**Background**
Electricity utilities protect pole-mounted transformers and branch lines with a drop-out expulsion fuse cutout: an outdoor single-pole fuse that opens by itself when its link melts and then hangs as a visible break. A line worker on the ground closes it, opens it and lifts out the fuse holder with an insulated stick. We need a cutout for 15 kV lines.

**Goals**
- Carry 100 A continuously at 50 Hz and break 10 kA.
- Withstand a 125 kV lightning impulse.
- Drop open unaided after a fault, swinging through at least 150 degrees.
- Open by hand with no more than 200 N straight down on the stick.
- Cost about 50 euros to make, at 30,000 a year.

**Constraints**
- Size, with the unit upright: at most 550 mm high and 420 mm from front to back.
- Mass: at most 8 kg, since one person carries it up the pole.
- Mounting: a crossarm bracket to IEEE C37.42 type B, with a level seat 40 mm wide and one M12 or 1/2 in bolt.
- Fuse links: IEEE C37.42 button-head links, 533 mm long, with a 19 mm button, a small tube up to 10 mm and a cable up to 5 mm across. A link may be pulled steadily with at most 44.5 N.
- Line and load conductors: 5 to 12 mm across, two sizes possible at one terminal.
- Tools: the stick's prong needs eyes at least 22 mm across, on the holder's top and bottom. The portable loadbreak tool hangs on round hooks 9 mm thick.
- Loads: 200 N from the stick when closing or pulling down, from the loadbreak tool, or from a conductor.
- Environment: rain, frost and sun, from -40 to +40 °C.

---

**Earth in the middle, line at both ends**

The crossarm bracket is at earth potential and both terminals are live, so I hold the insulator at its middle and put a contact at each end. The fuse holder stands in front, parallel to it.

For the insulator I weigh silicone rubber on a glass-fibre rod against porcelain. The rubber would be much lighter, but it needs a mould and its surface ages under leakage currents. Porcelain can be extruded, turned and fired without a mould. It takes about half the mass, which 8 kg allows, and the cost aim favours it. The body is 374 mm long, with a 63 mm core and ten sheds 88 mm across.

A steel band round the middle would hold it too, but would cover glazed surface. I cement a pin into a blind cavity instead, and an insert into each end. Ring grooves in the porcelain and notches in the 18 mm rods lock the cement. The end fills finish flush, so that no water stands there to freeze.

The pin's flat sits level on the bracket and its shank slopes down 20 degrees, so the top leans forward and the holder's weight helps it fall. The tube's axis stands 171 mm from the insulator's, which leaves about 114 mm of air between tube and sheds. At 240 mm the whole would be 432 mm deep, over the limit.

The pin carries everything. A 200 N pull straight down at the ring acts about 340 mm in front of the bracket bolt, giving 68 N m; the product's own weight adds about 10. The flat is 40 x 10 mm with a 14 mm hole and drafted edges, which leaves a section modulus near 360 mm³ and about 215 MPa. That calls for S355, with a yield of 355 MPa. Pin and inserts are forged, because each runs from a round rod into a flat.

**A latch that lets go by itself**

Closed, the silvered cap on top of the holder sits 1.6 mm deep in a dimple in a bronze leaf. I want about 100 N there. The leaf alone, 35 x 1.5 mm and 90 mm long, would be stressed to 104 x 90 / 13.1 = 710 MPa, too much for phosphor bronze. A coil spring above it does the work: 2.8 mm wire, three active coils, about 7.2 N/mm, pressed 14.5 mm, which gives 104 N. A steel hood backs the spring.

The holder must drop when the link parts. If it were rigid, the cap would stay latched. So its lower end hinges on a trunnion through a toggle pin, 35 mm above the stubs and nearly 6 mm in front of the line from stubs to cap. The contact load therefore always tries to fold the toggle. When it folds, the pin swings on its 36 mm arm from 14 to 60 degrees off upright and drops 17 mm; the holder's tilt gives back 1. The leaf can follow only 8 mm before its guide pin stops it, and the dimple adds 1.6. So 16 mm against 9.6 frees the cap.

What holds the toggle until then? The link's cable could do it alone. The cap's load gives about 0.6 N m and the lower contact fingers 1.2. The cable runs 26 mm in front of the toggle pin, so it would feel nearly 70 N, above the permitted 44.5. I let a sprung flipper hook a tooth on the lower ferrule, and the cable holds only the flipper. Its spring gives 0.49 N m, and the cable acts at a net lever of 22.5 mm, which makes 22 N. The tooth pushes on the flipper's hook as well, so without friction the link feels about 34 N. When the element melts, the flipper draws the cable 17 mm out of the tube and unhooks the tooth.

The tube is glass and epoxy wound on an arc-quenching liner with a 13 mm bore, which clears the link's 10 mm tube. The cap closes the top, so gas leaves downward. Against the recoil, the trunnion has two cams of 19 mm radius running under shoulders in the hinge with 0.4 mm of play.

The stubs rest in open pockets, so the holder lifts out once it has swung down. The upper ring has a 32 mm bore and the lower lifting eye 26. Two 9 mm hooks guide the holder in: 67 mm clear at the mouth and 36 at the throat, for a 31.5 mm ferrule.

**Copper for current, steel for load**

The terminals could be thick copper brackets that do both jobs. A 40 x 5 mm bracket would hold over four times the copper of a 30 x 1.5 mm strap. The cost aim decides: galvanised steel strip takes the force, and a thin copper strap behind it takes the current. The strap has 45 mm², or 28.5 beside its holes, so 3.5 A/mm² at 100 A. At the bottom, two silvered bronze fingers, 30 mm² together, press on the trunnion and bypass the pivot. A stainless fork behind them keeps up pressure if the bronze relaxes in the heat.

At 30,000 a year, progressive dies suit all the strip pieces; they ask for one thickness each and holes clear of the bends. Hinge, ferrules and clamp seats are brass castings from gravity dies, with draft and with stock on the fits. The trunnion carries lobes, cams, eye and cable boss in one piece, so I cast it in bronze by the lost-wax process. The clamp keepers go the same way. The cap is cold-formed copper, knurled and threaded M22 x 1.5, with thread reliefs so that it clamps thin buttons too.

I buy the M10 carriage bolts, nuts and washers, the rivets, spring pins, bushes, cable stud and nut, and the link.

**Putting it together**

The ferrules are bonded and pinned to the lined tube. Trunnion and flipper are riveted on, then link, cap and cable nut are fitted. A jig holds inserts and pin while each cavity is poured upright, which takes up the scatter of fired porcelain. Hinge, strap, forks and bracket are bolted to the lower insert. The welded hook assembly is held under the upper insert and the holder swung in. Only then are leaf and hood lined up on the cap and bolted down, so the contact fits the holder it will meet.

**What is settled and what is not**

- Height 492 mm of 550, depth 363 mm of 420, mass 7.2 kg of 8: met.
- Bracket, eyes and hooks: met by a 40 mm flat with a 14 mm hole, bores of 32 and 26 mm against 22, and 9 mm rod.
- Links: met for the 19 mm button (thread bore 20.4), the 10 mm tube (bore 13) and the length (432 of 533 mm reach the nut); the 5 mm cable has yet to be tested round the flipper.
- Conductors: met for equal sizes from 5 to 12 mm, with 0.6 mm between the jaws at 5 and 5 mm of bolt to spare at 12. A 5 beside a 12 isn't held yet: the clamp's keeper would have to tilt about 17 degrees, but its outer edge meets the seat first. The keeper needs a longer slot, and its outer edges and post notches cut back, then a test.
- Swing: not shown. Upright, it would hang at 170 degrees, with its stop at 195; the 20-degree lean leaves about 150, right at the limit. The rest angle must be worked out, and the pin's lean or the holder's balance changed if it falls short. That it drops unaided every time is to be tested.
- Pull on the link: not shown against 44.5 N. It is about 34 N closed, and I estimate 40 N while the stick pulls with 200; spring scatter and the cable nut's tightening must still be added.
- Loads of 200 N: to be tested. The steel pieces I have worked out stay below 220 MPa, but the cast brass ring and hinge have less in hand and need a proof load.
- Opening pull: to be tested. The dimple asks for about 110 N sideways at the cap, and I expect 150 to 190 N straight down, close to the limit. Above 200, the cap's cone must be flatter.
- 100 A, 10 kA, weather and the temperature range: to be tested.
- 125 kV impulse: to be tested, and the weakest point. The surface path from pin to either end is only about 240 mm. The flashover distance in air must be worked out; if it is short, each half needs one more shed, which adds 38 mm of height and still fits.
- Volume: every process suits 30,000 a year. Cost: 50 euros isn't shown until pieces and labour are priced; the porcelain body and the thin copper straps serve it.

I see three more weak spots, all open. A blown tube left under voltage can burn; the utility must say how soon it takes one down, and hasn't yet. The other two are needs that the design still misses. Heavy corrosion on fingers or catch could stall the drop. Before release, fingers and catch need a finish with which the holder still drops after ageing in salt fog. An unbraked fall may bend the lower bracket's lip by up to 1 mm each time, until the holder swings past it and may jump out of its open pockets onto someone below. Before release, the bracket must be made strong enough to keep its shape through repeated falls, without the harder stop cracking hinge or ferrule. The hinge bolt stands only 1.6 mm out of its nut, so a bracket that is thicker there needs a longer bolt. The model has neither change yet: its fingers and catch lack that finish, and its lower bracket is still the one that may bend.

design.py (build123d, millimetres) builds the pieces and their assembly, and ends with product, the parts list, where each made piece names the folder of its shop programs. Its other words: bodies: what moves as one, the first standing still; joins: how the copies of a body hold; joints: a tree, each at 0 in the pose drawn; after: joints that move first; holds_by: the pair that keeps a setting, or hand, or load; lifts_off: kept on by its weight, or free to be pulled out; stops: copies that meet at the end of a range; followers: pushed along until they touch; springs: their two ends; cables: drawn only; order: each copy with the way it comes from, and how far; show: about six seconds of the product at work; stands: false if it is held, hung or bolted down; mounted: what a wall, door or bench holds; comes_out: pulls right out; flexes: a piece that bends as the hinge; in_place: wound, tied or threaded where it sits; yearly: how many are made in a year; spec: the ratings, loads, sizes and flows of such a product; turn: leaves its place by turning; tools: tool points with their payload; harnesses: wires and cables with their ends, holds and runs, cut to length. Part 1 of 2:

FILE: design.py
"""Porcelain expulsion drop-out fuse cutout, 15 kV, 100 A."""
from math import asin, degrees, radians, tan

from build123d import *


# Insulator
MID_Z, HALF_LENGTH = 238, 187
CORE_R, SHED_R, RIB_R, MID_R, END_R = 31.5, 44, 37, 40.5, 35.5
SHEDS, FIRST_SHED, SHED_PITCH, RIB_Z = 5, 43, 19, 136
MID_HALF, END_FROM, CROWN_R = 28, 150, 9
END_CAVITY, MID_CAVITY, CEMENT_DEPTH = 32, 26, 50
END_LEVEL, MID_LEVEL = 155, 37  # where the rods' corrugated ends begin, from the insulator's centre
KEY_R, KEY_DEPTH, KEY_PITCH = 4, 2, 18  # grooves that lock the cement in the porcelain

# Forged inserts and mounting pin
ROD_D, ROD_BEND, BURIED, ROUND_TO, FLAT_FROM = 18, 12, 45, 13, 36
PAD_T, PAD_W, PAD_R, INSERT_Z = 10, 23, 3, 172
UPPER_REACH, LOWER_REACH, LOWER_PAD_END = 61, 72, 11
KEYED_W, UPPER_PAD_END, PAD_FLARE = 41, 18, 20  # the upper pad and the hook bar fill the hood's channel, so that none turns on the bolt
LEAN, KNEE_X = 20, 70
MOUNT_W, MOUNT_TAPER, MOUNT_AT = 40, 14, 35  # as wide as the crossarm bracket's strap
MOUNT_HOLE = 14  # IEEE C37.42 type B bracket, M12 or 1/2 in bolt

# Fasteners
BOLT_D, BOLT_PITCH, BOLT_HOLE, SQUARE_HOLE, BOLT_THREAD = 10, 1.5, 11, 11, 26  # DIN 603: the square neck is 10.6 at most
HINGE_BOLT, HOOD_BOLT, CLAMP_BOLT = 35, 40, 50
WASHER_T, LOCK_T = 2, 2.2

# Fuse holder: origin at the tube's mouth
TUBE_X, MOUTH_Z = 171, 39
TUBE_D, SOCKET_D, LINER_D, BORE, GLUE_GAP = 25, 24, 17, 13, 0.2
MOUTH_R = 1.5  # the cable is drawn out over this edge of the liner
TUBE_LENGTH, FERRULE_D, LOWER_FERRULE = 323, 31.5, 45
UPPER_FROM, SHOULDER_Z, NECK_Z = 290, 331, 344
UPPER_SEAT = TUBE_LENGTH - UPPER_FROM + 0.5
NECK_D, NECK_PITCH = 22, 1.5  # M22 x 1.5
RELIEF_W, NECK_RELIEF_D, CAP_RELIEF_D = 3, 19.7, 22.3  # both threads end in a relief, so the cap clamps a button however thin
NECK_THREAD = NECK_Z - SHOULDER_Z - RELIEF_W
BUMPER_Z, BUMPER_H, BUMPER_GAP = 314.5, 7, 0.9  # meets the hook bar while the cap is still in its dimple
RING_AT, RING_BORE, RING_WIRE = (49, 294), 32, 5.5
RING_W, RING_WEB = 9, 6  # for a pull of 200 N
PIN_D, PIN_LENGTH, PIN_BOSS, LOWER_PIN_Z, UPPER_PIN_Z = 3, 24, 8, 21, 309
BUTTON_D, BUTTON_T, CABLE_D, CABLE_SQUEEZED = 19, 3, 3, 2.5  # IEEE C37.42 button-head link
STEM, ELEMENT, SLEEVE = 25, 25, 20
LINK_AMPS, CABLE_MM2 = 40, 5.3
CABLE_TAUT, WRAP_LEAD, WRAP_SLANT = 362, 4.5, 8  # the free length from sleeve to nut, and where and how the cable enters the clamp
FLIP_DRAW, FOLD_DRAW = 17, 41  # how far the flipper draws the cable out, and flipper and toggle together
CAP_Z, CAP_D, CAP_GRIP, CAP_H, CROWN_D, CAP_BORE = 335, 27, 16, 21.6, 22, 20.5
CAP_DEPTH = NECK_Z + BUTTON_T - CAP_Z
CAP_THREAD = CAP_DEPTH - RELIEF_W
DRAFT = 2

# Upper contact: origin on the upper bolt, in the middle of the insert
BAR_T, BAR_R, LOWER_BRACKET_W, HOOK_BAR_R = 5, 5, 36, 10
UPPER_BRACKET_W, UPPER_BRACKET_R, BRACKET_END_R = 40, 12, 8
STRIP_T, STRAP_W, UPPER_STRAP_R, LEAF_W, LEAF_R, LEAF_END_R, LAP = 1.5, 30, 13, 35, 14, 13, 13
HOOD_T, HOOD_R, HOOD_W, HOOD_H, HOOD_FROM, HOOD_TO, HOOD_CORNER = 2, 2, 46, 24, -19, 128, 10
DIMPLE_D, DIMPLE_W, DIMPLE_H = 15, 20, 3  # oblong, to seat the cap wherever the hooks let it in
LATCH, RAMP = 1.6, 30  # the cap's depth in the dimple and the slope of its cone, for an opening pull of about 100 N
BOSS_D, BOSS_H, GUIDE_HOLE = 20, 2, 9  # the guide pin tilts in this hole as the leaf bends
GUIDE_D, GUIDE_HEAD, GUIDE_HEAD_H, TENON_D, PEEN_H, LEAF_TRAVEL = 6, 11, 3.5, 4, 1.2, 8
SPRING_D, SPRING_WIRE, SPRING_COILS, SPRING_FREE = 32, 2.8, 3, 37  # 100 N on the cap
HOOK_D, HOOK_R, HOOK_BAR_X, HOOK_Z = 9, 12, 82, -61
HOOK_THROAT, HOOK_MOUTH = 45, 76  # between the arms' centres: the mouth gathers the upper ferrule, the throat centres it
TANG_W, TANG_LENGTH, TANG_TAPER = 20, 14, 7  # the hook bar's end, which the rod is bent round
TERMINAL_X, TERMINAL_Z, LEAF_ROOT = -30, 66, 20
CONTACT_X = TUBE_X - UPPER_REACH
CONTACT_Z = MOUTH_Z + CAP_Z + CAP_H - LATCH - MID_Z - INSERT_Z  # the leaf's underside
LEAF_Z = (PAD_T + STRIP_T) / 2
HOOD_Z = PAD_T / 2 + 2 * STRIP_T + HOOD_T
SPRING_LENGTH = HOOD_Z - HOOD_T - CONTACT_Z - STRIP_T
GUIDE_Z = CONTACT_Z + DIMPLE_H + STRIP_T
GUIDE_LENGTH = HOOD_Z - BOSS_H + LEAF_TRAVEL - GUIDE_Z
CROWN_TOP = DIMPLE_D + 2 * (DIMPLE_H - LATCH / tan(radians(RAMP)))
CROWN_CONE = (CROWN_D - CROWN_TOP) / 2 * tan(radians(RAMP))
PLY = (BAR_T + STRIP_T) / 2  # from the middle of a bracket to the middle of its strap

# Hinge, trunnion and flipper: origin on the stubs' axis
PIVOT_X, PIVOT_Z = 136, 24
STUB_D, POCKET_D, HINGE_W, CHEEK_GAP, HINGE_NARROWING, WEB_T = 11, 11.3, 72, 62, 12, 4  # with its draft the pocket is 11.7 in the cheek
HINGE_REAR, HINGE_WAIST, HINGE_FRONT, HORN_TOP, BRIDGE_X, BRIDGE_W = -76, -54, 14, 33.5, -44, 14
TOGGLE_AT, TOGGLE_D, EAR_R, FOLD = Vector(9, 35), 5, 7, 50  # the pin lies outside the line from stubs to cap, so the toggle folds under load
TONGUE_W, FORK_GAP, BLOCK_X, HEEL_X, HEEL_Z = 13, 14, 18, 14.5, 20
CAM_R, CAM_W, CAM_T, CAM_FRONT, HUB_R = 19, 61.5, 3, 11.5, 6
SHOULDER_GAP, SHOULDER_REAR, SHOULDER_FOOT, SHOULDER_PLAY = 54, -23, 8, 0.4  # the cams run under the hinge's recoil shoulders until the holder hangs
LOBE_AT, LOBE_R, BELLY_X, BELLY_R = Vector(-11.6, 10.5), 3, -9.8, 7  # on the lobes the fingers start the drop, on the bellies they keep contact through it
CATCH_AT, CATCH_BITE, CATCH_LEAN = Vector(12, 10), 4, 10  # the armed flipper hooks the ferrule's tooth here and spares the link
EYE_AT, EYE_BORE, EYE_WIRE = (-13, 0, 42.5), 26, 5
STUD_AT, STUD_D, STUD_PITCH, STUD_LENGTH, STUD_TILT, STUD_BOSS_D, STUD_BOSS_H = (-37, 0, 5), 8, 1.25, 30, 25, 18, 12
FLIPPER_T, FLIPPER_W, FLIPPER_GAP, FLIPPER_PIN_D, FLIP = 1.5, 20, 21, 4, 50
FLIPPER_FLOOR, CEILING, CHANNEL_FROM, CHANNEL_TO, NOSE_W, NOSE_R = -7, 9, -4, 24, 14, 6
NOSE_CURL, SKID_X, SKID_BEND, SKID_LIP = 135, -6, 45, 3  # both ends of the web turn their cut edges away from the cable, armed or thrown
TAIL_TOP = CEILING + STUD_BOSS_H  # tail and tongue are as thick as the stud's boss, which they feed as the casting freezes
COIL_R, COIL_WIRE, COIL_PITCH, COIL_TURNS, COIL_LEG, COIL_PRELOAD = 5.4, 1.8, 1.9, 7.5, 12, 72  # 0.5 N m when armed
BUSH_D, BUSH_LENGTH, PIN_PLAY = 8, 8, 0.2
FORK_W, FINGER_W, FORK_SHOULDER, FORK_CROTCH, FORK_R, BACKUP_T = 53, 10, -53, -44, 2, 0.8  # the lower ferrule lifts out between the fingers
FINGER_R, FINGER_TIP, FINGER_PRELOAD = 6, -2, 8  # free, the fingers stand 8 degrees further forward: 58 N each, under contact grease
LEG_TILT, LEG_LENGTH, LEG_BOLT, LIP_LENGTH, NOTCH_D = 6, 49, 29.2, 21, 16
HINGE_TOP = MID_Z - INSERT_Z - PAD_T / 2 - PIVOT_Z
BOLT_X = LOWER_REACH - PIVOT_X
STRAP_Z = HINGE_TOP - WEB_T - STRIP_T / 2
FORK_Z = STRAP_Z - STRIP_T
FINGER_X = LOBE_AT.X + 0.05 - STRIP_T / 2  # on the lobes' rounded corners
OFFSET = TUBE_X - PIVOT_X
OVERTRAVEL, LIFT_OUT, HANGING, OVERSWING = -0.15, 150, 170, 195

# Parallel-groove clamps, for conductors 5 to 12 across
CLAMP_H, CLAMP_W, JAW_T, KEEPER_BACK = 24, 42, 5.5, 7
POST_W, POST_T, POST_H, JAW_PLAY = 6.5, 3.3, 10, 0.5  # the seat's corner posts keep the keeper in line
SEAT_LIP = 1  # astride the strap
GROOVE_R, GROOVE_DEPTH, GROOVE_PITCH = 6, 2.2, 23
KEEPER_SLOT = 14  # lets the keeper rock on unequal conductors, or on one

UP = (Align.CENTER, Align.CENTER, Align.MIN)
DOWN = (Align.CENTER, Align.CENTER, Align.MAX)
ACROSS = (90, 0, 0)


def ray(length, angle):
    return Vector(length, 0).rotate(Axis.Z, angle)


def xz(point, y=0):
    return Vector(Vector(point).X, y, Vector(point).Y)


def parallel(path, gap):
    """The path that runs a gap to the left of this one."""
    points = [Vector(p) for p in path]
    normals = [(b - a).normalized().rotate(Axis.Z, 90) for a, b in zip(points, points[1:])]
    return [p + (m + n) * gap / (1 + m.dot(n)) for p, m, n in zip(points, normals[:1] + normals, normals + normals[-1:])]


def turned_up(x, angle, lip=0):
    """Corner and end of the flipper's web, which bends up from x and may end in a straight lip."""
    setback = (NOSE_R + FLIPPER_T / 2) * tan(radians(angle / 2))
    corner = Vector(x + setback, WEB_Z)
    return [corner, corner + ray(setback + lip, angle)]


# Middle lines of the bent pieces, as (x, z)
UPPER_BRACKET = [(40, HOOD_Z + BAR_T / 2), (TERMINAL_X, HOOD_Z + BAR_T / 2), (TERMINAL_X, TERMINAL_Z + 16)]
UPPER_STRAP = [(LAP, LEAF_Z + STRIP_T), (TERMINAL_X - PLY, LEAF_Z + STRIP_T), (TERMINAL_X - PLY, TERMINAL_Z + LAP)]
LEAF = [(-LAP, LEAF_Z), (28, LEAF_Z), (CONTACT_X - 18.5, CONTACT_Z + STRIP_T / 2), (CONTACT_X + 21, CONTACT_Z + STRIP_T / 2), (CONTACT_X + 36, -2.5)]
HOOK_BAR = [(-LAP, -(PAD_T + BAR_T) / 2), (33, -(PAD_T + BAR_T) / 2), (HOOK_BAR_X, -42), (HOOK_BAR_X, HOOK_Z - 9)]
HOOK_BACK = HOOK_BAR_X - (BAR_T + HOOK_D) / 2
HOOK_SIDE = [(HOOK_BACK, HOOK_THROAT / 2, HOOK_Z), (CONTACT_X + 2, HOOK_THROAT / 2, HOOK_Z - 5), (137, HOOK_MOUTH / 2, HOOK_Z - 11), (131, HOOK_MOUTH / 2, HOOK_Z + 21)]
HOOKS = [(x, -y, z) for x, y, z in HOOK_SIDE[::-1]] + HOOK_SIDE
LEG_TOP, LEG_WAY = Vector(BOLT_X - 20.5, FORK_Z - BACKUP_T - PLY), ray(1, LEG_TILT - 90)
LEG_FOOT = LEG_TOP + LEG_WAY * LEG_LENGTH
LOWER_BRACKET = [(BOLT_X + LAP, LEG_TOP.Y), LEG_TOP, LEG_FOOT, LEG_FOOT + ray(LIP_LENGTH, LEG_TILT)]
STRAP_KNEE = LEG_TOP + LEG_WAY * (STRIP_T + BACKUP_T) / LEG_WAY.Y  # the strap lies on top of the forks
LOWER_STRAP = parallel([(BOLT_X + LAP, STRAP_KNEE.Y), STRAP_KNEE, LEG_TOP + LEG_WAY * (LEG_BOLT + CLAMP_H / 2)], -PLY)
FORK = [(BOLT_X - 11, FORK_Z), (FINGER_X, FORK_Z), (FINGER_X, FINGER_TIP)]
BACKUP = parallel(FORK, -(STRIP_T + BACKUP_T) / 2)
# The nose takes the cable from the tube's axis, and the skid leads it straight under the nut
CABLE_BEND, WEB_Z = NOSE_R + FLIPPER_T + CABLE_D / 2, FLIPPER_FLOOR - FLIPPER_T / 2
NOSE_X = OFFSET - CABLE_BEND
NOSE = [(CHANNEL_TO, WEB_Z), *turned_up(NOSE_X, NOSE_CURL)]
SKID = [(CHANNEL_FROM, WEB_Z), *[(-p.X, p.Y) for p in turned_up(-SKID_X, SKID_BEND, SKID_LIP)]]
# The catch's face leans, so that the tooth pushes a freed flipper off
CATCH_WAY = ray(1, 90 + CATCH_LEAN)
CATCH_ROOT, TOOTH_TIP, CATCH_TIP, TOOTH_ROOT = [CATCH_AT + CATCH_WAY * s for s in (-CATCH_BITE / 2 - 1.3, -CATCH_BITE / 2, CATCH_BITE / 2, CATCH_BITE / 2 + 1.3)]
# The flipper's flange: a tip that keeps the cable on the nose, the catch, and a heel that meets the trunnion when thrown
FLIPPER_HEEL, FLIPPER_TIP, FLANGE_FOOT = Vector(-9, CEILING).rotate(Axis.Z, FLIP), OFFSET + 1, FLIPPER_FLOOR + FLIPPER_T
FLANGE = [Vector(p) for p in [(CHANNEL_TO, FLANGE_FOOT), (FLIPPER_TIP - 3, FLANGE_FOOT), (FLIPPER_TIP, -2.5), (FLIPPER_TIP, 0.5), (17, -1.5), CATCH_TIP + (3.5, 0), CATCH_TIP, CATCH_ROOT, (-4, 6), FLIPPER_HEEL,
                              (FLIPPER_HEEL.X, FLANGE_FOOT), (CHANNEL_FROM, FLANGE_FOOT)]]
ROOF = [(-3, CEILING), (8, HEEL_Z)]  # the trunnion's sloping underside, over spring and tooth
# The torsion spring's legs splay until their tips lie on this roof and on the flipper's web
UPPER_SPLAY, LOWER_SPLAY = 56, 3.4
COIL_ANGLE = 360 * COIL_TURNS - UPPER_SPLAY - LOWER_SPLAY
COIL_LENGTH = COIL_PITCH * COIL_ANGLE / 360

CENTRE = Location((0, 0, MID_Z))
UPPER = Location((UPPER_REACH, 0, MID_Z + INSERT_Z))
PIVOT = Location((PIVOT_X, 0, PIVOT_Z))
MOUTH = Location((TUBE_X, 0, MOUTH_Z))
MOUNT = Location((-KNEE_X, 0, MID_Z), (0, -LEAN, 0))
STUD = Location(STUD_AT, (0, 180 + STUD_TILT, 0))
UPPER_CLAMP = Location((TERMINAL_X, 0, TERMINAL_Z), (0, -90, 0))
LOWER_CLAMP = Location(xz(LEG_TOP + LEG_WAY * LEG_BOLT), (0, -90 - LEG_TILT, 0))
STUBS_AT = Vector(-OFFSET, PIVOT_Z - MOUTH_Z)
EAR_AT = STUBS_AT + TOGGLE_AT
FERRULE_PINS = [(-TUBE_D / 2, LOWER_PIN_Z), (TUBE_D / 2, LOWER_PIN_Z), (TUBE_D / 2, UPPER_PIN_Z)]


def bent(path, t, r, width, end_r=0):
    """A strip along a middle line, with inside radius r and, if wanted, round corners at its far end."""
    with BuildPart() as strip:
        with BuildLine() as middle:
            FilletPolyline(*map(xz, path), radius=r + t / 2)
        with BuildSketch(Plane(xz(path[0]), x_dir=(0, 1, 0), z_dir=xz(path[1]) - xz(path[0]))):
            Rectangle(width, t)
        sweep(path=middle.wire())
        if end_r:
            fillet([strip.edges().sort_by_distance(xz(path[-1], y))[0] for y in (-width / 2, width / 2)], end_r)
    return strip.part


def anchor():
    """The corrugated end of a rod"""
    with BuildPart() as rod:
        Cylinder(ROD_D / 2, BURIED, align=DOWN)
        with BuildSketch(Plane.XZ), Locations((0, -BURIED / 2)), GridLocations(ROD_D + 13, 12, 2, 3):
            Circle(8)
        extrude(amount=ROD_D, both=True, mode=Mode.SUBTRACT)
    return rod.part


def flat_section(width):
    """A forged flat, its edges drafted from the parting."""
    side = [(width / 2 - 2.5, -PAD_T / 2), (width / 2, 0), (width / 2 - 2.5, PAD_T / 2)]
    with BuildSketch() as section:
        Polygon(*side, *[(-x, -y) for x, y in side], align=None)
        fillet([v for v in section.vertices() if abs(v.Y) > 1], PAD_R)
    return section.sketch


def cavity(d, mouth):
    """A sanded blind hole with two ring grooves, from its floor up to a mouth above the rod's corrugated end"""
    with BuildPart() as room:
        with Locations((0, 0, mouth)):
            Cylinder(d / 2, mouth + CEMENT_DEPTH, align=DOWN)
        with Locations((0, 0, -KEY_PITCH), (0, 0, -2 * KEY_PITCH)):
            Torus(d / 2 + KEY_DEPTH - KEY_R, KEY_R)
    return room.part


def end_cavity():
    """The insert leaves through a notch, which also keeps its cement from turning."""
    hole = cavity(END_CAVITY, HALF_LENGTH - END_LEVEL)
    with BuildPart() as room:
        with BuildSketch(Plane.YZ):
            SlotOverall(4 * END_CAVITY, END_CAVITY, rotation=90, align=(Align.MIN, Align.CENTER))
        extrude(amount=END_R)
        split(bisect_by=Plane.XY.offset(HALF_LENGTH - END_LEVEL), keep=Keep.BOTTOM)
        add(hole)
    return room.part


def pin_cavity(mouth):
    """Two flutes keep the insulator from turning on its pin"""
    hole = cavity(MID_CAVITY, mouth)
    with BuildPart() as room:
        add(hole)
        with Locations((0, 0, mouth)), PolarLocations(MID_CAVITY / 2 - 1, 2):
            Cylinder(KEY_R, mouth + CEMENT_DEPTH, align=DOWN)
    return room.part


def make_insulator():
    rooms = [*[end * Pos(Z=END_LEVEL) * end_cavity() for end in (Rot(), Rot(X=180))], Rot(Y=-90) * Pos(Z=MID_LEVEL) * pin_cavity(SHED_R - MID_LEVEL)]
    half = [(MID_R, MID_HALF), (CORE_R, MID_HALF + 4)]
    for z in range(FIRST_SHED, FIRST_SHED + SHEDS * SHED_PITCH, SHED_PITCH):
        half += [(CORE_R, z - 5.5), (SHED_R, z - 3.2), (SHED_R, z + 3.2), (CORE_R, z + 5.5)]
    half += [(CORE_R, RIB_Z - 5), (RIB_R, RIB_Z - 3), (RIB_R, RIB_Z + 3), (CORE_R, RIB_Z + 5), (CORE_R, END_FROM - 4.5), (END_R, END_FROM)]
    half += [(END_R, HALF_LENGTH), (0, HALF_LENGTH)]
    with BuildPart() as body:
        with BuildSketch(Plane.XZ) as profile:
            Polygon(*[(r, -z) for r, z in half[::-1]], *half, align=None)
            corners = [v for v in profile.vertices() if v.X > 0 and round(abs(v.Y)) not in (MID_HALF, HALF_LENGTH)]
            fillet(corners, 3.5)
            fillet([v for v in profile.vertices() if round(abs(v.Y)) == MID_HALF], 7)
            fillet(profile.vertices().sort_by_distance((END_R, HALF_LENGTH))[0], CROWN_R)
            fillet(profile.vertices().sort_by_distance((END_R, -HALF_LENGTH))[0], 5)
        revolve(axis=Axis.Z)
        add(rooms, mode=Mode.SUBTRACT)
    return body.part


def make_end_cement():
    """Fills the cavity flush with the porcelain's end, so that no rain stands there."""
    room, insert = end_cavity(), Pos(Z=INSERT_Z - END_LEVEL) * make_lower_insert()
    with BuildPart() as fill:
        add(room)
        Cylinder(END_R - CROWN_R, HALF_LENGTH, mode=Mode.INTERSECT)
        add(insert, mode=Mode.SUBTRACT)
    return fill.part


def make_pin_cement():
    room, rod = pin_cavity(0), anchor()
    with BuildPart() as fill:
        add(room)
        add(rod, mode=Mode.SUBTRACT)
    return fill.part


def end_insert(reach, width, end):
    rod = anchor()
    with BuildPart() as forging:
        with BuildLine(Plane.XZ):
            FilletPolyline((0, END_LEVEL - INSERT_Z), (0, 0), (ROUND_TO, 0), radius=ROD_BEND)
        with BuildSketch(Plane.YZ.offset(ROUND_TO)):
            Circle(ROD_D / 2)
        sweep()
        with BuildSketch(Plane.YZ.offset(FLAT_FROM)):
            add(flat_section(PAD_W))
        with BuildSketch(Plane.YZ.offset(ROUND_TO)):
            Circle(ROD_D / 2)
        loft()
        with BuildSketch(Plane.YZ.offset(FLAT_FROM)):
            add(flat_section(PAD_W))
        with BuildSketch(Plane.YZ.offset(FLAT_FROM + PAD_FLARE)) as pad:
            add(flat_section(width))
        loft()
        extrude(pad.sketch, reach + end - FLAT_FROM - PAD_FLARE, dir=(1, 0, 0))
        with Locations((0, 0, END_LEVEL - INSERT_Z)):
            add(rod)
        with Locations((reach, 0, 0)):
            Hole(BOLT_HOLE / 2)
    return forging.part


def make_upper_insert():
    return end_insert(UPPER_REACH, KEYED_W, UPPER_PAD_END)


def make_lower_insert():
    return end_insert(LOWER_REACH, PAD_W, LOWER_PAD_END)


def make_mounting_pin():
    """Origin at the knee; the flat lies level, as it does on the crossarm bracket."""
    rod = anchor()
    shank = Plane.YZ.rotated((0, LEAN, 0))
    with BuildPart() as pin:
        with BuildSketch(Plane.YZ.offset(-MOUNT_TAPER)) as pad:
            add(flat_section(MOUNT_W))
        with BuildSketch(shank) as knee:
            Circle(ROD_D / 2)
        loft()
        extrude(knee.sketch, KNEE_X - MID_LEVEL)
        extrude(pad.sketch, MOUNT_AT - MOUNT_TAPER, dir=(-1, 0, 0))
        with BuildSketch(Plane.YZ.offset(-MOUNT_AT)):
            add(flat_section(MOUNT_W))
            split(bisect_by=Plane.YZ)
        revolve(axis=Axis((-MOUNT_AT, 0, 0), (0, 0, 1)), revolution_arc=180)
        with Locations(Location(xz(ray(KNEE_X - MID_LEVEL, -LEAN)), (0, LEAN - 90, 0))):
            add(rod)
        with Locations((-MOUNT_AT, 0, 0)):
            Hole(MOUNT_HOLE / 2)
    return pin.part


def punched(strip, *bolts):
    """A bent strip with a square hole at each carriage bolt."""
    with BuildPart() as piece:
        add(strip)
        with Locations(*bolts):
            Box(SQUARE_HOLE, SQUARE_HOLE, 2 * BAR_T, mode=Mode.SUBTRACT)
    return piece.part


def make_upper_bracket():
    return punched(bent(UPPER_BRACKET, BAR_T, UPPER_BRACKET_R, UPPER_BRACKET_W, BRACKET_END_R), Pos(Z=HOOD_Z + BAR_T / 2), UPPER_CLAMP)


def make_upper_strap():
    return punched(bent(UPPER_STRAP, STRIP_T, UPPER_STRAP_R, STRAP_W), Pos(Z=LEAF_Z), UPPER_CLAMP)


def make_hook_bar():
    strip = punched(bent(HOOK_BAR, BAR_T, HOOK_BAR_R, KEYED_W), Pos(Z=HOOK_BAR[0][1]))
    with BuildPart() as bar:
        add(strip)
        with BuildSketch(Plane.YZ.offset(HOOK_BAR_X)), Locations((0, HOOK_BAR[-1][1])):
            for side in (-0.5, 0.5):
                Polygon((side * TANG_W, 0), (side * KEYED_W, 0), (side * KEYED_W, TANG_LENGTH + TANG_TAPER), (side * TANG_W, TANG_LENGTH), align=None)
        extrude(amount=BAR_T, both=True, mode=Mode.SUBTRACT)
    return bar.part


def make_lower_strap():
    return punched(bent(LOWER_STRAP, STRIP_T, BAR_R + BAR_T, STRAP_W), Pos(BOLT_X, 0, STRAP_Z), LOWER_CLAMP)


def make_lower_bracket():
    strip = punched(bent(LOWER_BRACKET, BAR_T, BAR_R, LOWER_BRACKET_W), Pos(BOLT_X, 0, LEG_TOP.Y), LOWER_CLAMP)
    with BuildPart() as bracket:
        add(strip)
        with Locations(Location(xz(LOWER_BRACKET[-1]), (0, -LEG_TILT, 0))):  # the lip's two prongs stop the swinging holder
            Cylinder(NOTCH_D / 2, 2 * BAR_T, mode=Mode.SUBTRACT)
    return bracket.part


def make_hood():
    with BuildPart() as hood:
        with BuildSketch(Plane.YZ.offset(HOOD_FROM)), Locations((0, HOOD_Z - HOOD_H)):
            RectangleRounded(HOOD_W, 2 * HOOD_H, HOOD_R + HOOD_T)
            offset(amount=-HOOD_T, mode=Mode.SUBTRACT)
        extrude(amount=HOOD_TO - HOOD_FROM)
        split(bisect_by=Plane.XY.offset(HOOD_Z - HOOD_H))
        chamfer(hood.edges().filter_by(Axis.Y).group_by(Axis.Z)[0], HOOD_CORNER)
        for z, mode in ((HOOD_Z - HOOD_T, Mode.ADD), (HOOD_Z, Mode.SUBTRACT)):  # the spring's boss
            with Locations((CONTACT_X, 0, z)):
                Cone(BOSS_D / 2, BOSS_D / 2 + BOSS_H, BOSS_H, align=DOWN, mode=mode)
        with Locations((CONTACT_X, 0, HOOD_Z)):
            Hole(GUIDE_HOLE / 2)
    return punched(hood.part, Pos(Z=HOOD_Z))


def make_contact_leaf():
    strip = punched(bent(LEAF, STRIP_T, LEAF_R, LEAF_W, LEAF_END_R), Pos(Z=LEAF_Z))
    with BuildPart() as leaf:
        add(strip)
        for z, mode in ((CONTACT_Z + STRIP_T, Mode.ADD), (CONTACT_Z, Mode.SUBTRACT)):
            with BuildSketch(Plane.XY.offset(z)), Locations((CONTACT_X, 0)):
                SlotOverall(DIMPLE_W + 2 * DIMPLE_H, DIMPLE_D + 2 * DIMPLE_H, rotation=90)
            extrude(amount=DIMPLE_H, taper=45, mode=mode)
        with Locations((CONTACT_X, 0, GUIDE_Z)):
            Hole((TENON_D + PIN_PLAY) / 2)
    return leaf.part


def make_backup_spring():
    with BuildPart() as spring:
        Cylinder(SPRING_D / 2, SPRING_LENGTH, align=UP)
        Hole(SPRING_D / 2 - SPRING_WIRE)
    return spring.part


def make_guide_pin():
    with BuildPart() as pin:
        Cylinder(GUIDE_D / 2, GUIDE_LENGTH, align=UP)
        with Locations((0, 0, GUIDE_LENGTH)):
            Cylinder(GUIDE_HEAD / 2, GUIDE_HEAD_H, align=UP)
        chamfer(pin.edges().sort_by(Axis.Z)[-1], 1)
        Cylinder(TENON_D / 2, STRIP_T, align=DOWN)
        with Locations((0, 0, -STRIP_T)):
            Cylinder(GUIDE_D / 2, PEEN_H, align=DOWN)
    return pin.part


def make_hook_rod():
    with BuildPart() as rod:
        with BuildLine():
            FilletPolyline(*HOOKS, radius=HOOK_R)
        with BuildSketch(Plane(HOOKS[0], z_dir=Vector(HOOKS[1]) - HOOKS[0])):
            Circle(HOOK_D / 2)
        sweep()
        chamfer([end.edge() for end in rod.faces().filter_by(GeomType.PLANE)], 1)
    return rod.part


def jaw(back, eye):
    """Half of a parallel-groove clamp, its grooved face on z = 0."""
    with BuildPart() as half:
        with BuildSketch():
            RectangleRounded(CLAMP_H, CLAMP_W, 2)
        extrude(amount=JAW_T + back, taper=DRAFT)
        if back:  # the back slopes off beyond the washer
            with BuildSketch(Plane.YZ.shift_origin((0, 0, JAW_T + back))), GridLocations(CLAMP_W, 0, 2, 1):
                RegularPolygon(back, 4)
            extrude(amount=CLAMP_H, both=True, mode=Mode.SUBTRACT)
        with Locations((0, 0, GROOVE_DEPTH - GROOVE_R)), GridLocations(0, GROOVE_PITCH, 1, 2):
            Cylinder(GROOVE_R, 2 * CLAMP_H, rotation=(0, 90, 0), mode=Mode.SUBTRACT)
        add(eye, mode=Mode.SUBTRACT)
    return half.part


def make_clamp_seat():
    """The hole is square, to clear the bolt's neck."""
    half = jaw(0, extrude(RectangleRounded(SQUARE_HOLE, SQUARE_HOLE, 0.8), JAW_T, taper=-DRAFT))
    lip = (CLAMP_W - STRAP_W) / 2 - 2 * JAW_PLAY
    with BuildPart() as seat:
        add(half)
        with BuildSketch():
            with GridLocations(CLAMP_H, CLAMP_W, 2, 2):
                RectangleRounded(2 * POST_W, 2 * POST_T, 1)
            RectangleRounded(CLAMP_H, CLAMP_W, 2, mode=Mode.INTERSECT)
        extrude(amount=-POST_H, taper=DRAFT)
        with BuildSketch(Plane.XY.offset(JAW_T)), GridLocations(0, (CLAMP_W + STRAP_W) / 2, 1, 2):
            RectangleRounded(CLAMP_H - 2, lip, 2)
        extrude(amount=SEAT_LIP, taper=10)
    return seat.part


def make_clamp_keeper():
    half = jaw(KEEPER_BACK, extrude(SlotOverall(KEEPER_SLOT, BOLT_HOLE, rotation=90), JAW_T + KEEPER_BACK, taper=-1))
    with BuildPart() as keeper:
        add(half)
        with BuildSketch(), GridLocations(CLAMP_H, CLAMP_W, 2, 2):
            RectangleRounded(2 * (POST_W + JAW_PLAY), 2 * (POST_T + JAW_PLAY), 1.5)
        extrude(amount=JAW_T + KEEPER_BACK, taper=-DRAFT, mode=Mode.SUBTRACT)
    return keeper.part


def hinge_plan(half_width):
    side = [(HINGE_REAR - 2, HINGE_NARROWING - half_width), (HINGE_WAIST, -half_width), (HINGE_FRONT + 2, -half_width)]
    return side + [(x, -y) for x, y in side[::-1]]


def stub_pocket():
    """The open slot in the near cheek; its lip keeps the stub in during closing."""
    with BuildPart() as pocket:
        with BuildSketch(Plane.XZ.offset(SHOULDER_GAP / 2 - 1)) as slot:
            with BuildLine():
                seat = CenterArc((0, 0), POCKET_D / 2, 225, 150)
                Polyline(seat @ 1, (4, 8), (9, 18), (10, HINGE_TOP + 1), (-15, HINGE_TOP + 1), (-9.5, 1.3), seat @ 0)
            make_face()
            fillet([v for v in slot.vertices() if POCKET_D / 2 + 1 < Vector(v).length < HINGE_TOP], 5)
        extrude(amount=(HINGE_W - SHOULDER_GAP) / 2 + 3, taper=-DRAFT)
    return pocket.part


def recoil_shoulder():
    """Stands inside the near cheek, over the trunnion's cam"""
    with BuildPart() as shoulder:
        with BuildSketch(Plane.XY.offset(HINGE_TOP)), Locations((SHOULDER_REAR, -SHOULDER_GAP / 2)):
            RectangleRounded(16, 7, 1.5, align=(Align.MIN, Align.MAX))
        extrude(amount=SHOULDER_FOOT - HINGE_TOP, taper=1)
        Cylinder(CAM_R + SHOULDER_PLAY, HINGE_W, rotation=ACROSS, mode=Mode.SUBTRACT)
    return shoulder.part


def make_hinge():
    with BuildPart() as inside:
        with BuildSketch(Plane.XY.offset(-PIVOT_Z)):
            Polygon(*hinge_plan(CHEEK_GAP / 2 + 1), align=None)
        extrude(amount=PIVOT_Z + HINGE_TOP, taper=1)
        with BuildSketch(Plane.XY.offset(HINGE_TOP)), Locations((FORK_CROTCH, 0)):  # the web that the bolt clamps
            Rectangle(HINGE_W, HINGE_W, align=(Align.MAX, Align.CENTER))
        extrude(amount=-WEB_T, taper=30, mode=Mode.SUBTRACT)
        fillet(inside.edges().sort_by_distance((FORK_CROTCH, 0, HINGE_TOP))[0], 2)
        fillet([e for e in inside.edges().filter_by_position(Axis.Z, HINGE_TOP - WEB_T, HINGE_TOP - WEB_T) if abs(e.center().Y) > 1], 1.5)
    with BuildPart() as hinge:
        with BuildSketch(Plane.XZ) as cheek:
            Polygon((HINGE_REAR, HINGE_TOP), (HINGE_REAR + 0.5, 30), (HINGE_WAIST + 1, 23), (-3, -24), (HINGE_FRONT - 1, -17),
                    (HINGE_FRONT, HORN_TOP), (0, HORN_TOP), (-10, HINGE_TOP), align=None)
            fillet(cheek.vertices().sort_by(Axis.Y)[:3], 10)
        extrude(amount=HINGE_W, both=True)
        with BuildSketch():
            Polygon(*hinge_plan(HINGE_W / 2), align=None)
        extrude(amount=2 * HINGE_TOP, both=True, mode=Mode.INTERSECT)
        add(inside.part, mode=Mode.SUBTRACT)
        with BuildSketch(Plane.XY.offset(HINGE_TOP)), Locations((BRIDGE_X, 0)):  # the bridge between the cheeks
            RectangleRounded(BRIDGE_W, HINGE_W - 2, 3)
        extrude(amount=5, taper=10)
        with BuildSketch(Plane.XY.offset(HINGE_TOP)) as land:  # lands astride the insert stiffen the web and keep the hinge from turning
            Polygon(*hinge_plan(CHEEK_GAP / 2 + 2), align=None)
            with Locations((HINGE_REAR + 1, 2 - PAD_W / 2)):
                Rectangle(BRIDGE_X - HINGE_REAR, HINGE_W, align=(Align.MIN, Align.MAX), mode=Mode.INTERSECT)
            fillet(land.vertices(), 3)
        extrude(amount=3, taper=25)
        add(recoil_shoulder())
        add(stub_pocket(), mode=Mode.SUBTRACT)
        with BuildSketch(Plane.XZ.offset(HINGE_W / 2)):  # stiffening rib
            SlotCenterPoint((-23, 7.5), (-44, 26.5), 4)
        extrude(amount=1.2, taper=25)
        split(bisect_by=Plane.XZ)
        mirror(about=Plane.XZ)
        with BuildSketch(Plane.XY.offset(HINGE_TOP - WEB_T)), Locations((BOLT_X, 0)):
            Circle(BOLT_HOLE / 2)
        extrude(amount=WEB_T, taper=-DRAFT, mode=Mode.SUBTRACT)
    return hinge.part


def fork(path, t, r):
    """Two fingers on one root; the trunnion's tail swings between them"""
    strip = punched(bent(path, t, r, FORK_W), Pos(BOLT_X, 0, FORK_Z))
    with BuildPart() as fingers:
        add(strip)
        with BuildSketch():
            with Locations((FORK_CROTCH, 0)):
                RectangleRounded(FORK_W, FORK_W - 2 * FINGER_W, FORK_R, align=(Align.MIN, Align.CENTER))
            with Locations((FORK_SHOULDER, 0)), GridLocations(0, 2 * STRAP_W, 1, 2):
                RectangleRounded(FORK_W, STRAP_W, FORK_R, align=(Align.MAX, Align.CENTER))
        extrude(amount=HINGE_TOP, both=True, mode=Mode.SUBTRACT)
    return fingers.part


def make_contact_fork():
    return fork(FORK, STRIP_T, FINGER_R)


def make_backup_fork():
    return fork(BACKUP, BACKUP_T, FINGER_R - BACKUP_T)


def trunnion_casting():
    nose = TOGGLE_AT + Vector(BLOCK_X - TOGGLE_AT.X, 5).rotate(Axis.Z, FOLD)  # meets the ferrule when the toggle has folded
    boss = [(STUD * Pos(-x * STUD_BOSS_D / 2, 0, -z * STUD_BOSS_H)).position for x, z in ((0.6, 1), (0, 1), (0, 0), (1, 0))]
    with BuildPart() as trunnion:
        with BuildSketch(Plane.XZ.offset(CAM_W / 2)) as cam:  # broad faces that the cheeks guide
            Circle(CAM_R)
            Polygon((-CAM_R, -CAM_R), (HUB_R, -HUB_R), (CAM_FRONT, CEILING), (CAM_FRONT, 2 * CAM_R), (-2 * CAM_R, CAM_R), align=None, mode=Mode.INTERSECT)
            fillet(cam.vertices().sort_by(Axis.Y)[:2], 5)
        extrude(amount=-CAM_T)
        mirror(about=Plane.XZ)
        with BuildSketch(Plane.XZ) as body:  # its back carries lobes and bellies
            Circle(CAM_R)
            Polygon((BELLY_X, -HUB_R), (HUB_R, -HUB_R), (HUB_R, HEEL_Z), (-7, HEEL_Z), LOBE_AT, align=None, mode=Mode.INTERSECT)
            for corner, r in (((BELLY_X, -HUB_R), BELLY_R), ((HUB_R, -HUB_R), HUB_R), (LOBE_AT, LOBE_R)):
                fillet(body.vertices().sort_by_distance(corner)[0], r)
        extrude(amount=CAM_W / 2 - CAM_T, both=True)
        Cylinder(STUB_D / 2, HINGE_W, rotation=ACROSS)
        fillet(trunnion.edges(Select.NEW), 0.6)
        with BuildSketch(Plane.XZ):  # room for the flipper
            Polygon((-CAM_R, -CAM_R), (CAM_R, -CAM_R), *ROOF[::-1], (-CAM_R, CEILING), align=None)
        extrude(amount=FLIPPER_GAP / 2, both=True, mode=Mode.SUBTRACT)
        with BuildSketch(Plane.XZ) as tail:
            Polygon(*[(p.X, p.Z) for p in boss], (-19, 3), (-16, CEILING), ROOF[0], (-3, 18), (-8, TAIL_TOP), (-22, TAIL_TOP), align=None)
            fillet(tail.vertices().filter_by_position(Axis.X, boss[0].X - 1, BELLY_X), 1)
        extrude(amount=STUD_BOSS_D / 2, both=True)
        with BuildSketch(Plane.XZ):  # tongue
            Polygon(*ROOF, (HEEL_X, HEEL_Z), (HEEL_X, TOGGLE_AT.Y + 3), nose, (2, nose.Y), (2, TAIL_TOP + 10), (-8, TAIL_TOP), align=None)
        extrude(amount=TONGUE_W / 2, both=True)
        with BuildSketch(Plane.XZ.shift_origin(EYE_AT)) as eye, Locations(((EYE_BORE + EYE_WIRE) / 2, 0)):
            Rectangle(EYE_WIRE, EYE_WIRE)
            fillet(eye.vertices().sort_by_distance((0, -EYE_WIRE))[1:], 2)
        revolve(axis=Axis(EYE_AT, (0, 0, 1)))
        with Locations(STUD):
            Cylinder(STUD_BOSS_D / 2, STUD_BOSS_H, align=DOWN)
    return trunnion.part


def make_trunnion():
    with BuildPart() as trunnion:
        add(trunnion_casting())
        with Locations(STUD):
            Hole(STUD_D / 2, STUD_BOSS_H)
        Cylinder((FLIPPER_PIN_D + PIN_PLAY / 2) / 2, HINGE_W, rotation=ACROSS, mode=Mode.SUBTRACT)
        with Locations(xz(TOGGLE_AT)):
            Cylinder((TOGGLE_D + PIN_PLAY / 2) / 2, TONGUE_W, rotation=ACROSS, mode=Mode.SUBTRACT)
    return trunnion.part


def make_flipper():
    ends = [bent(path, FLIPPER_T, NOSE_R, NOSE_W) for path in (NOSE, SKID)]
    under = FLIPPER_FLOOR - FLIPPER_T
    with BuildPart() as flipper:
        with BuildSketch(Plane.YZ), Locations((0, under)):
            RectangleRounded(FLIPPER_W, 2 * FLIPPER_W, 2 * FLIPPER_T, align=(Align.CENTER, Align.MIN))
            offset(amount=-FLIPPER_T, mode=Mode.SUBTRACT)
        extrude(amount=FLIPPER_TIP, both=True)
        with BuildSketch(Plane.XZ):
            Polygon((CHANNEL_FROM, under), (CHANNEL_TO, under), *FLANGE, align=None)
            Circle((FLIPPER_PIN_D + PIN_PLAY) / 2, mode=Mode.SUBTRACT)
        extrude(amount=FLIPPER_W, both=True, mode=Mode.INTERSECT)
        add(ends)
    return flipper.part


def make_flipper_spring():
    """Wound about z"""
    with BuildPart() as spring:
        with BuildLine():
            coil = Helix(COIL_PITCH, COIL_LENGTH, COIL_R, center=(0, 0, -COIL_LENGTH / 2))
        with BuildSketch(Plane(coil @ 0, z_dir=(0, 1, 0))):
            Circle(COIL_WIRE / 2)
        sweep(is_frenet=True)
        for end in spring.faces().filter_by(GeomType.PLANE):
            extrude(end, COIL_LEG)
    return spring.part


def make_fuse_tube():
    """Both ends are turned to fit the ferrules; the lower one's shoulder sets the holder's length."""
    with BuildPart() as tube:
        Cylinder((SOCKET_D - GLUE_GAP) / 2, TUBE_LENGTH, align=UP)
        chamfer(tube.edges().filter_by(GeomType.CIRCLE), 0.5)
        with Locations((0, 0, LOWER_FERRULE)):
            Cylinder(TUBE_D / 2, TUBE_LENGTH - LOWER_FERRULE - UPPER_SEAT, align=UP)
        Hole(LINER_D / 2)
        with Locations(*map(xz, FERRULE_PINS)):
            Cylinder(PIN_D / 2, PIN_LENGTH, rotation=ACROSS, mode=Mode.SUBTRACT)
    return tube.part


def make_tube_liner():
    with BuildPart() as liner:
        Cylinder(LINER_D / 2, TUBE_LENGTH, align=UP)
        Hole(BORE / 2)
        fillet(liner.edges().group_by(Axis.Z)[0].sort_by(SortBy.RADIUS)[0], MOUTH_R)
    return liner.part


def lower_ferrule_casting():
    face, top, under = BLOCK_X - OFFSET, TOGGLE_AT.Y + EAR_R, TOGGLE_AT.Y - EAR_R
    drafted = Vector((FLIPPER_W / 2 - FLIPPER_T) * tan(radians(DRAFT)), 0)  # what the tooth has lost at the flipper's flanges
    lug = [(BLOCK_X, HEEL_Z + 3), (HEEL_X, HEEL_Z + 3), (HEEL_X, HEEL_Z - 2)]
    tooth = [(HUB_R + 3, HEEL_Z - 2), (HUB_R + 1, HEEL_Z - 4), (HUB_R + 1, TOOTH_TIP.Y), TOOTH_TIP + drafted, TOOTH_ROOT + drafted, (BLOCK_X - 2, TOOTH_ROOT.Y)]
    with BuildPart() as casting:
        with BuildSketch(Plane.XZ):  # block, ears, the lug that the trunnion's heel bears on, and the tooth for the flipper's catch
            with Locations(STUBS_AT):
                Polygon((BLOCK_X, 16), (OFFSET - 6, 16), (OFFSET - 6, top), (TOGGLE_AT.X, top), (TOGGLE_AT.X, under), (BLOCK_X, under), *lug, *tooth, align=None)
            with Locations(EAR_AT):
                Circle(EAR_R)
            with Locations(FERRULE_PINS[1]):
                Circle(PIN_BOSS / 2)
        extrude(amount=PIN_LENGTH / 2, both=True, taper=DRAFT)
        with BuildSketch(Plane.ZY.offset(-face)), Locations((EAR_AT.Y, 0)):
            Rectangle(2 * EAR_R + 2, FORK_GAP)
        extrude(amount=3 * EAR_R, taper=-DRAFT, mode=Mode.SUBTRACT)
        Cylinder(FERRULE_D / 2, LOWER_FERRULE, align=UP)
    return casting.part


def make_lower_ferrule():
    casting = lower_ferrule_casting()
    with BuildPart() as ferrule:
        add(casting)
        Hole(SOCKET_D / 2)
        with Locations(*map(xz, FERRULE_PINS[:2])):
            Cylinder(PIN_D / 2, FERRULE_D, rotation=ACROSS, mode=Mode.SUBTRACT)
        with Locations(xz(EAR_AT)):
            Cylinder((TOGGLE_D + PIN_PLAY / 2) / 2, FERRULE_D, rotation=ACROSS, mode=Mode.SUBTRACT)
    return ferrule.part


def upper_ferrule_casting():
    ring_r = (RING_BORE + RING_WIRE) / 2
    with BuildPart() as casting:
        with Locations((0, 0, UPPER_FROM)):
            Cylinder(FERRULE_D / 2, SHOULDER_Z - UPPER_FROM, align=UP)
        fillet(casting.edges().sort_by(Axis.Z)[-1], 3.5)
        with BuildSketch(Plane.XZ):  # web and bumper
            Polygon((10, UPPER_FROM + 2), (RING_AT[0], UPPER_FROM + 1), (RING_AT[0], RING_AT[1] + 4), (10, SHOULDER_Z - 5), align=None)
            with Locations(RING_AT):
                Circle(ring_r, mode=Mode.SUBTRACT)
            with Locations((HOOK_BAR_X + BAR_T / 2 + BUMPER_GAP - CONTACT_X, BUMPER_Z)):
                RectangleRounded(FERRULE_D / 2, BUMPER_H, 1, align=(Align.MIN, Align.CENTER))
        extrude(amount=RING_WEB / 2, both=True, taper=DRAFT)
        fillet(casting.edges(Select.NEW), 1.5)
        with BuildSketch(Plane.XZ), Locations(FERRULE_PINS[2]):
            Circle(PIN_BOSS / 2)
        extrude(amount=PIN_LENGTH / 2, both=True, taper=DRAFT)
        with BuildSketch(Plane(xz(RING_AT))), Locations((ring_r, 0)):
            Ellipse(RING_WIRE / 2, RING_W / 2)
        revolve(axis=Axis(xz(RING_AT), (0, 1, 0)))
    return casting.part


def make_upper_ferrule():
    casting = upper_ferrule_casting()
    with BuildPart() as ferrule:
        add(casting)
        with Locations((0, 0, SHOULDER_Z)):
            Cylinder(NECK_RELIEF_D / 2, RELIEF_W, align=UP)
        with Locations((0, 0, NECK_Z)):
            Cylinder(NECK_D / 2, NECK_THREAD, align=DOWN)
        chamfer(ferrule.edges().sort_by(Axis.Z)[-1], 1)
        Cylinder(SOCKET_D / 2, TUBE_LENGTH, align=UP, mode=Mode.SUBTRACT)
        Cylinder(BORE / 2, NECK_Z, align=UP, mode=Mode.SUBTRACT)
        with Locations(xz(FERRULE_PINS[2])):
            Cylinder(PIN_D / 2, FERRULE_D, rotation=ACROSS, mode=Mode.SUBTRACT)
    return ferrule.part


def make_cap():
    with BuildPart() as cap:
        Cylinder(CAP_D / 2, CAP_GRIP, align=UP)
        chamfer(cap.edges().filter_by(GeomType.CIRCLE), 1)
        Cylinder(CROWN_D / 2, CAP_H - CROWN_CONE, align=UP)
        with Locations((0, 0, CAP_H)):
            Cone(CROWN_D / 2, CROWN_TOP / 2, CROWN_CONE, align=DOWN)
        Cylinder(NECK_D / 2, CAP_THREAD, align=UP, mode=Mode.SUBTRACT)
        with Locations((0, 0, CAP_DEPTH)):
            Cylinder(CAP_RELIEF_D / 2, RELIEF_W, align=DOWN, mode=Mode.SUBTRACT)
        with BuildSketch(), PolarLocations(CAP_D / 2, 48):  # straight knurl
            Rectangle(0.5, 0.5, rotation=45)
        extrude(amount=CAP_GRIP, mode=Mode.SUBTRACT)
    return cap.part


def make_link_head():
    """Button, stem and small arc tube of the hidden fuse link, with the button and its washer as one"""
    with BuildPart() as head:
        Cylinder(BUTTON_D / 2, BUTTON_T, align=UP)
        Cylinder(3, STEM, align=DOWN)
        with Locations((0, 0, 10 - STEM)):
            Cylinder(4, 130, align=DOWN)
        with Locations((0, 0, -STEM)):
            Cylinder(2.7, 130, align=DOWN, mode=Mode.SUBTRACT)
    return head.part


def make_link_tail():
    """The fusible element and the sleeve that is crimped on the cable"""
    with BuildPart() as tail:
        Cylinder(0.8, ELEMENT, align=DOWN)
        with Locations((0, 0, -ELEMENT)):
            Cylinder(2.5, SLEEVE, align=DOWN)
    return tail.part


def make_carriage_bolt(length):
    """DIN 603 M10."""
    with BuildPart() as bolt:
        with Locations((0, 0, -11.9)):
            Sphere(16.9)
        split(bisect_by=Plane.XY)
        Box(BOLT_D, BOLT_D, 6, align=DOWN)
        Cylinder(4.5, length - BOLT_THREAD, align=DOWN)
        with Locations((0, 0, -length)):
            Cylinder(BOLT_D / 2, BOLT_THREAD, align=UP)
        chamfer(bolt.edges().sort_by(Axis.Z)[0], 0.9)
    return bolt.part


def make_nut(d, flats, height, flange=0):
    with BuildPart() as nut:
        Cylinder(0.58 * flats, height, align=UP)
        chamfer(nut.edges().filter_by(GeomType.CIRCLE), 0.07 * flats)
        with BuildSketch():
            RegularPolygon(flats / 2, 6, major_radius=False)
        extrude(amount=height, mode=Mode.INTERSECT)
        if flange:
            Cylinder(flange / 2, 1.2, align=UP)
        Hole(d / 2)
    return nut.part


def make_ring(bore, outside, height, slit=0):
    """Washers, bushes and spring pins."""
    with BuildPart() as ring:
        Cylinder(outside / 2, height, align=UP)
        Hole(bore / 2)
        if slit:
            Box(outside, slit, height, align=(Align.MIN, Align.CENTER, Align.MIN), mode=Mode.SUBTRACT)
    return ring.part


def make_rivet(d, grip):
    with BuildPart() as rivet:
        with Locations((0, 0, -0.34 * d)):
            Sphere(0.94 * d)
        split(bisect_by=Plane.XY)
        mirror(about=Plane.XY.offset(-grip / 2))
        Cylinder(d / 2, grip, align=DOWN)
    return rivet.part


def make_cable_stud():
    with BuildPart() as stud:
        Cylinder(STUD_D / 2, STUD_LENGTH, align=DOWN)
        chamfer(stud.edges().sort_by(Axis.Z)[0], 0.6)
    return stud.part

if __name__ == "__main__":
    over, across = Rot(180, 0, 0), Rot(*ACROSS)
    ends = [CENTRE, CENTRE * over]
    clamps = [UPPER * UPPER_CLAMP, PIVOT * LOWER_CLAMP]
    jaws = [place * Pos(Z=BAR_T / 2 + STRIP_T + JAW_T) for place in clamps]
    backs = [place * Pos(Z=JAW_T + KEEPER_BACK) for place in jaws]
    seats = [UPPER * over * Pos(Z=PAD_T / 2 + BAR_T), PIVOT * Pos(BOLT_X, 0, HINGE_TOP + PAD_T), *[place * Pos(Z=WASHER_T) for place in backs]]
    assembly = Compound(children=[
        CENTRE * make_insulator(),  # Insulator-1
        MOUNT * make_mounting_pin(),  # Mounting pin-1
        ends[0] * Pos(Z=INSERT_Z) * make_upper_insert(),  # Upper insert-1
        ends[1] * Pos(Z=INSERT_Z) * make_lower_insert(),  # Lower insert-1
        *[end * Pos(Z=END_LEVEL) * make_end_cement() for end in ends],  # End cement
        CENTRE * Rot(Y=-90) * Pos(Z=MID_LEVEL) * make_pin_cement(),  # Pin cement-1
        UPPER * make_hood(),  # Hood-1
        UPPER * make_upper_bracket(),  # Upper bracket-1
        UPPER * make_upper_strap(),  # Upper strap-1
        UPPER * make_contact_leaf(),  # Contact leaf-1
        UPPER * Pos(CONTACT_X, 0, CONTACT_Z + STRIP_T) * make_backup_spring(),  # Backup spring-1
        UPPER * Pos(CONTACT_X, 0, GUIDE_Z) * make_guide_pin(),  # Guide pin-1
        UPPER * make_hook_bar(),  # Hook bar-1
        UPPER * make_hook_rod(),  # Hook rod-1
        PIVOT * make_hinge(),  # Hinge-1
        PIVOT * make_backup_fork(),  # Backup fork-1
        PIVOT * make_contact_fork(),  # Contact fork-1
        PIVOT * make_lower_strap(),  # Lower strap-1
        PIVOT * make_lower_bracket(),  # Lower bracket-1
        *[place * over * make_clamp_seat() for place in jaws],  # Clamp seat
        *[place * make_clamp_keeper() for place in jaws],  # Clamp keeper
        UPPER * Pos(Z=HOOD_Z + BAR_T) * make_carriage_bolt(HOOD_BOLT),  # Hood bolt-1
        PIVOT * Pos(BOLT_X, 0, LEG_TOP.Y - BAR_T / 2) * over * make_carriage_bolt(HINGE_BOLT),  # Hinge bolt-1
        *[place * over * Pos(Z=BAR_T / 2) * make_carriage_bolt(CLAMP_BOLT) for place in clamps],  # Clamp bolt
        *[place * make_ring(10.5, 20, WASHER_T) for place in backs],  # Washer
        *[place * make_ring(10.2, 18.1, LOCK_T, 0.5) for place in seats],  # Spring washer
        *[place * Pos(Z=LOCK_T) * make_nut(BOLT_D, 16, 8.4) for place in seats],  # Nut
        PIVOT * make_trunnion(),  # Trunnion-1
        PIVOT * make_flipper(),  # Flipper-1
        PIVOT * across * Rot(Z=90 + UPPER_SPLAY) * make_flipper_spring(),  # Flipper spring-1
        *[PIVOT * across * Pos(Z=z) * make_ring(FLIPPER_PIN_D + 0.04, BUSH_D, BUSH_LENGTH) for z in (0, -BUSH_LENGTH)],  # Arbor bush
        PIVOT * across * Pos(Z=HINGE_W / 2) * make_rivet(FLIPPER_PIN_D, HINGE_W),  # Flipper pin-1
        PIVOT * STUD * over * Pos(Z=STUD_BOSS_H) * make_cable_stud(),  # Cable stud-1
        PIVOT * STUD * Pos(Z=CABLE_SQUEEZED) * make_nut(STUD_D, 13, 8, 17.9),  # Cable nut-1
        PIVOT * Pos(xz(TOGGLE_AT, -PIN_LENGTH / 2)) * across * make_rivet(TOGGLE_D, PIN_LENGTH),  # Toggle pin-1
        MOUTH * make_fuse_tube(),  # Fuse tube-1
        MOUTH * make_tube_liner(),  # Tube liner-1
        MOUTH * make_lower_ferrule(),  # Lower ferrule-1
        MOUTH * make_upper_ferrule(),  # Upper ferrule-1
        *[MOUTH * Pos(xz(at, PIN_LENGTH / 2)) * across * make_ring(1.8, PIN_D, PIN_LENGTH, 0.4) for at in FERRULE_PINS],  # Ferrule pin
        MOUTH * Pos(Z=CAP_Z) * make_cap(),  # Cap-1
        MOUTH * Pos(Z=NECK_Z) * make_link_head(),  # Link head-1
        MOUTH * Pos(Z=NECK_Z - STEM) * make_link_tail(),  # Link tail-1
    ])


def at(place, x=0, y=0, z=0):
    return list((place * Pos(x, y, z)).position)


def way(place, x=0, y=0, z=0):
    return list((place * Pos(x, y, z)).position - place.position)


def put(copy, side, travel=60):
    return {"put": [copy], "from": side, "travel": travel}


def made(material, finish, *names):
    return {name: {"folder": name.lower().replace(" ", "_"), "material": material, "finish": finish} for name in names}


def thread(male, d, pitch, start, end):
    return {"threads": [{"male": male, "d": d, "pitch": pitch, "from": start, "to": end}]}


def carriage_bolt(length, grams):
    return {"bought": f"carriage bolt M10 x {length}, DIN 603, class 8.8, hot-dip galvanised", "material": "zinc steel", "finish": "zinc steel", "grams": grams,
            **thread(True, BOLT_D, BOLT_PITCH, [0, 0, -length], [0, 0, BOLT_THREAD - length])}


def clamp_steps(n, place):
    stack = (f"Clamp seat-{n}", f"Clamp keeper-{n}", f"Washer-{n}", f"Spring washer-{n + 2}", f"Nut-{n + 2}")
    return [put(f"Clamp bolt-{n}", way(place, z=-1)), *[put(copy, way(place, z=1)) for copy in stack]]


ABOVE, BELOW, FRONT, BEHIND, NEAR, FAR = [0, 0, 1], [0, 0, -1], [1, 0, 0], [-1, 0, 0], [0, -1, 0], [0, 1, 0]
LINK = f"expulsion fuse link 15 kV {LINK_AMPS} A type K, button head, 533 long, IEEE C37.42"
LEAF_DROP = degrees(asin(LEAF_TRAVEL / (CONTACT_X + GUIDE_HEAD / 2 - LEAF_ROOT)))
# The link's cable: down the tube, round the flipper's nose and skid, then clockwise round the stud, so that tightening the nut draws it in
WRAP, WRAP_R = PIVOT * STUD * Pos(Z=CABLE_SQUEEZED / 2) * Rot(Z=WRAP_SLANT), (STUD_D + CABLE_D) / 2
OVER_FLIPPER = [at(PIVOT * Pos(x, 0, FLIPPER_FLOOR + NOSE_R) * Rot(Y=turn), CABLE_BEND) for x, turns in ((NOSE_X, (0, 45, 90)), (SKID_X, (90, 90 + STUD_TILT))) for turn in turns]
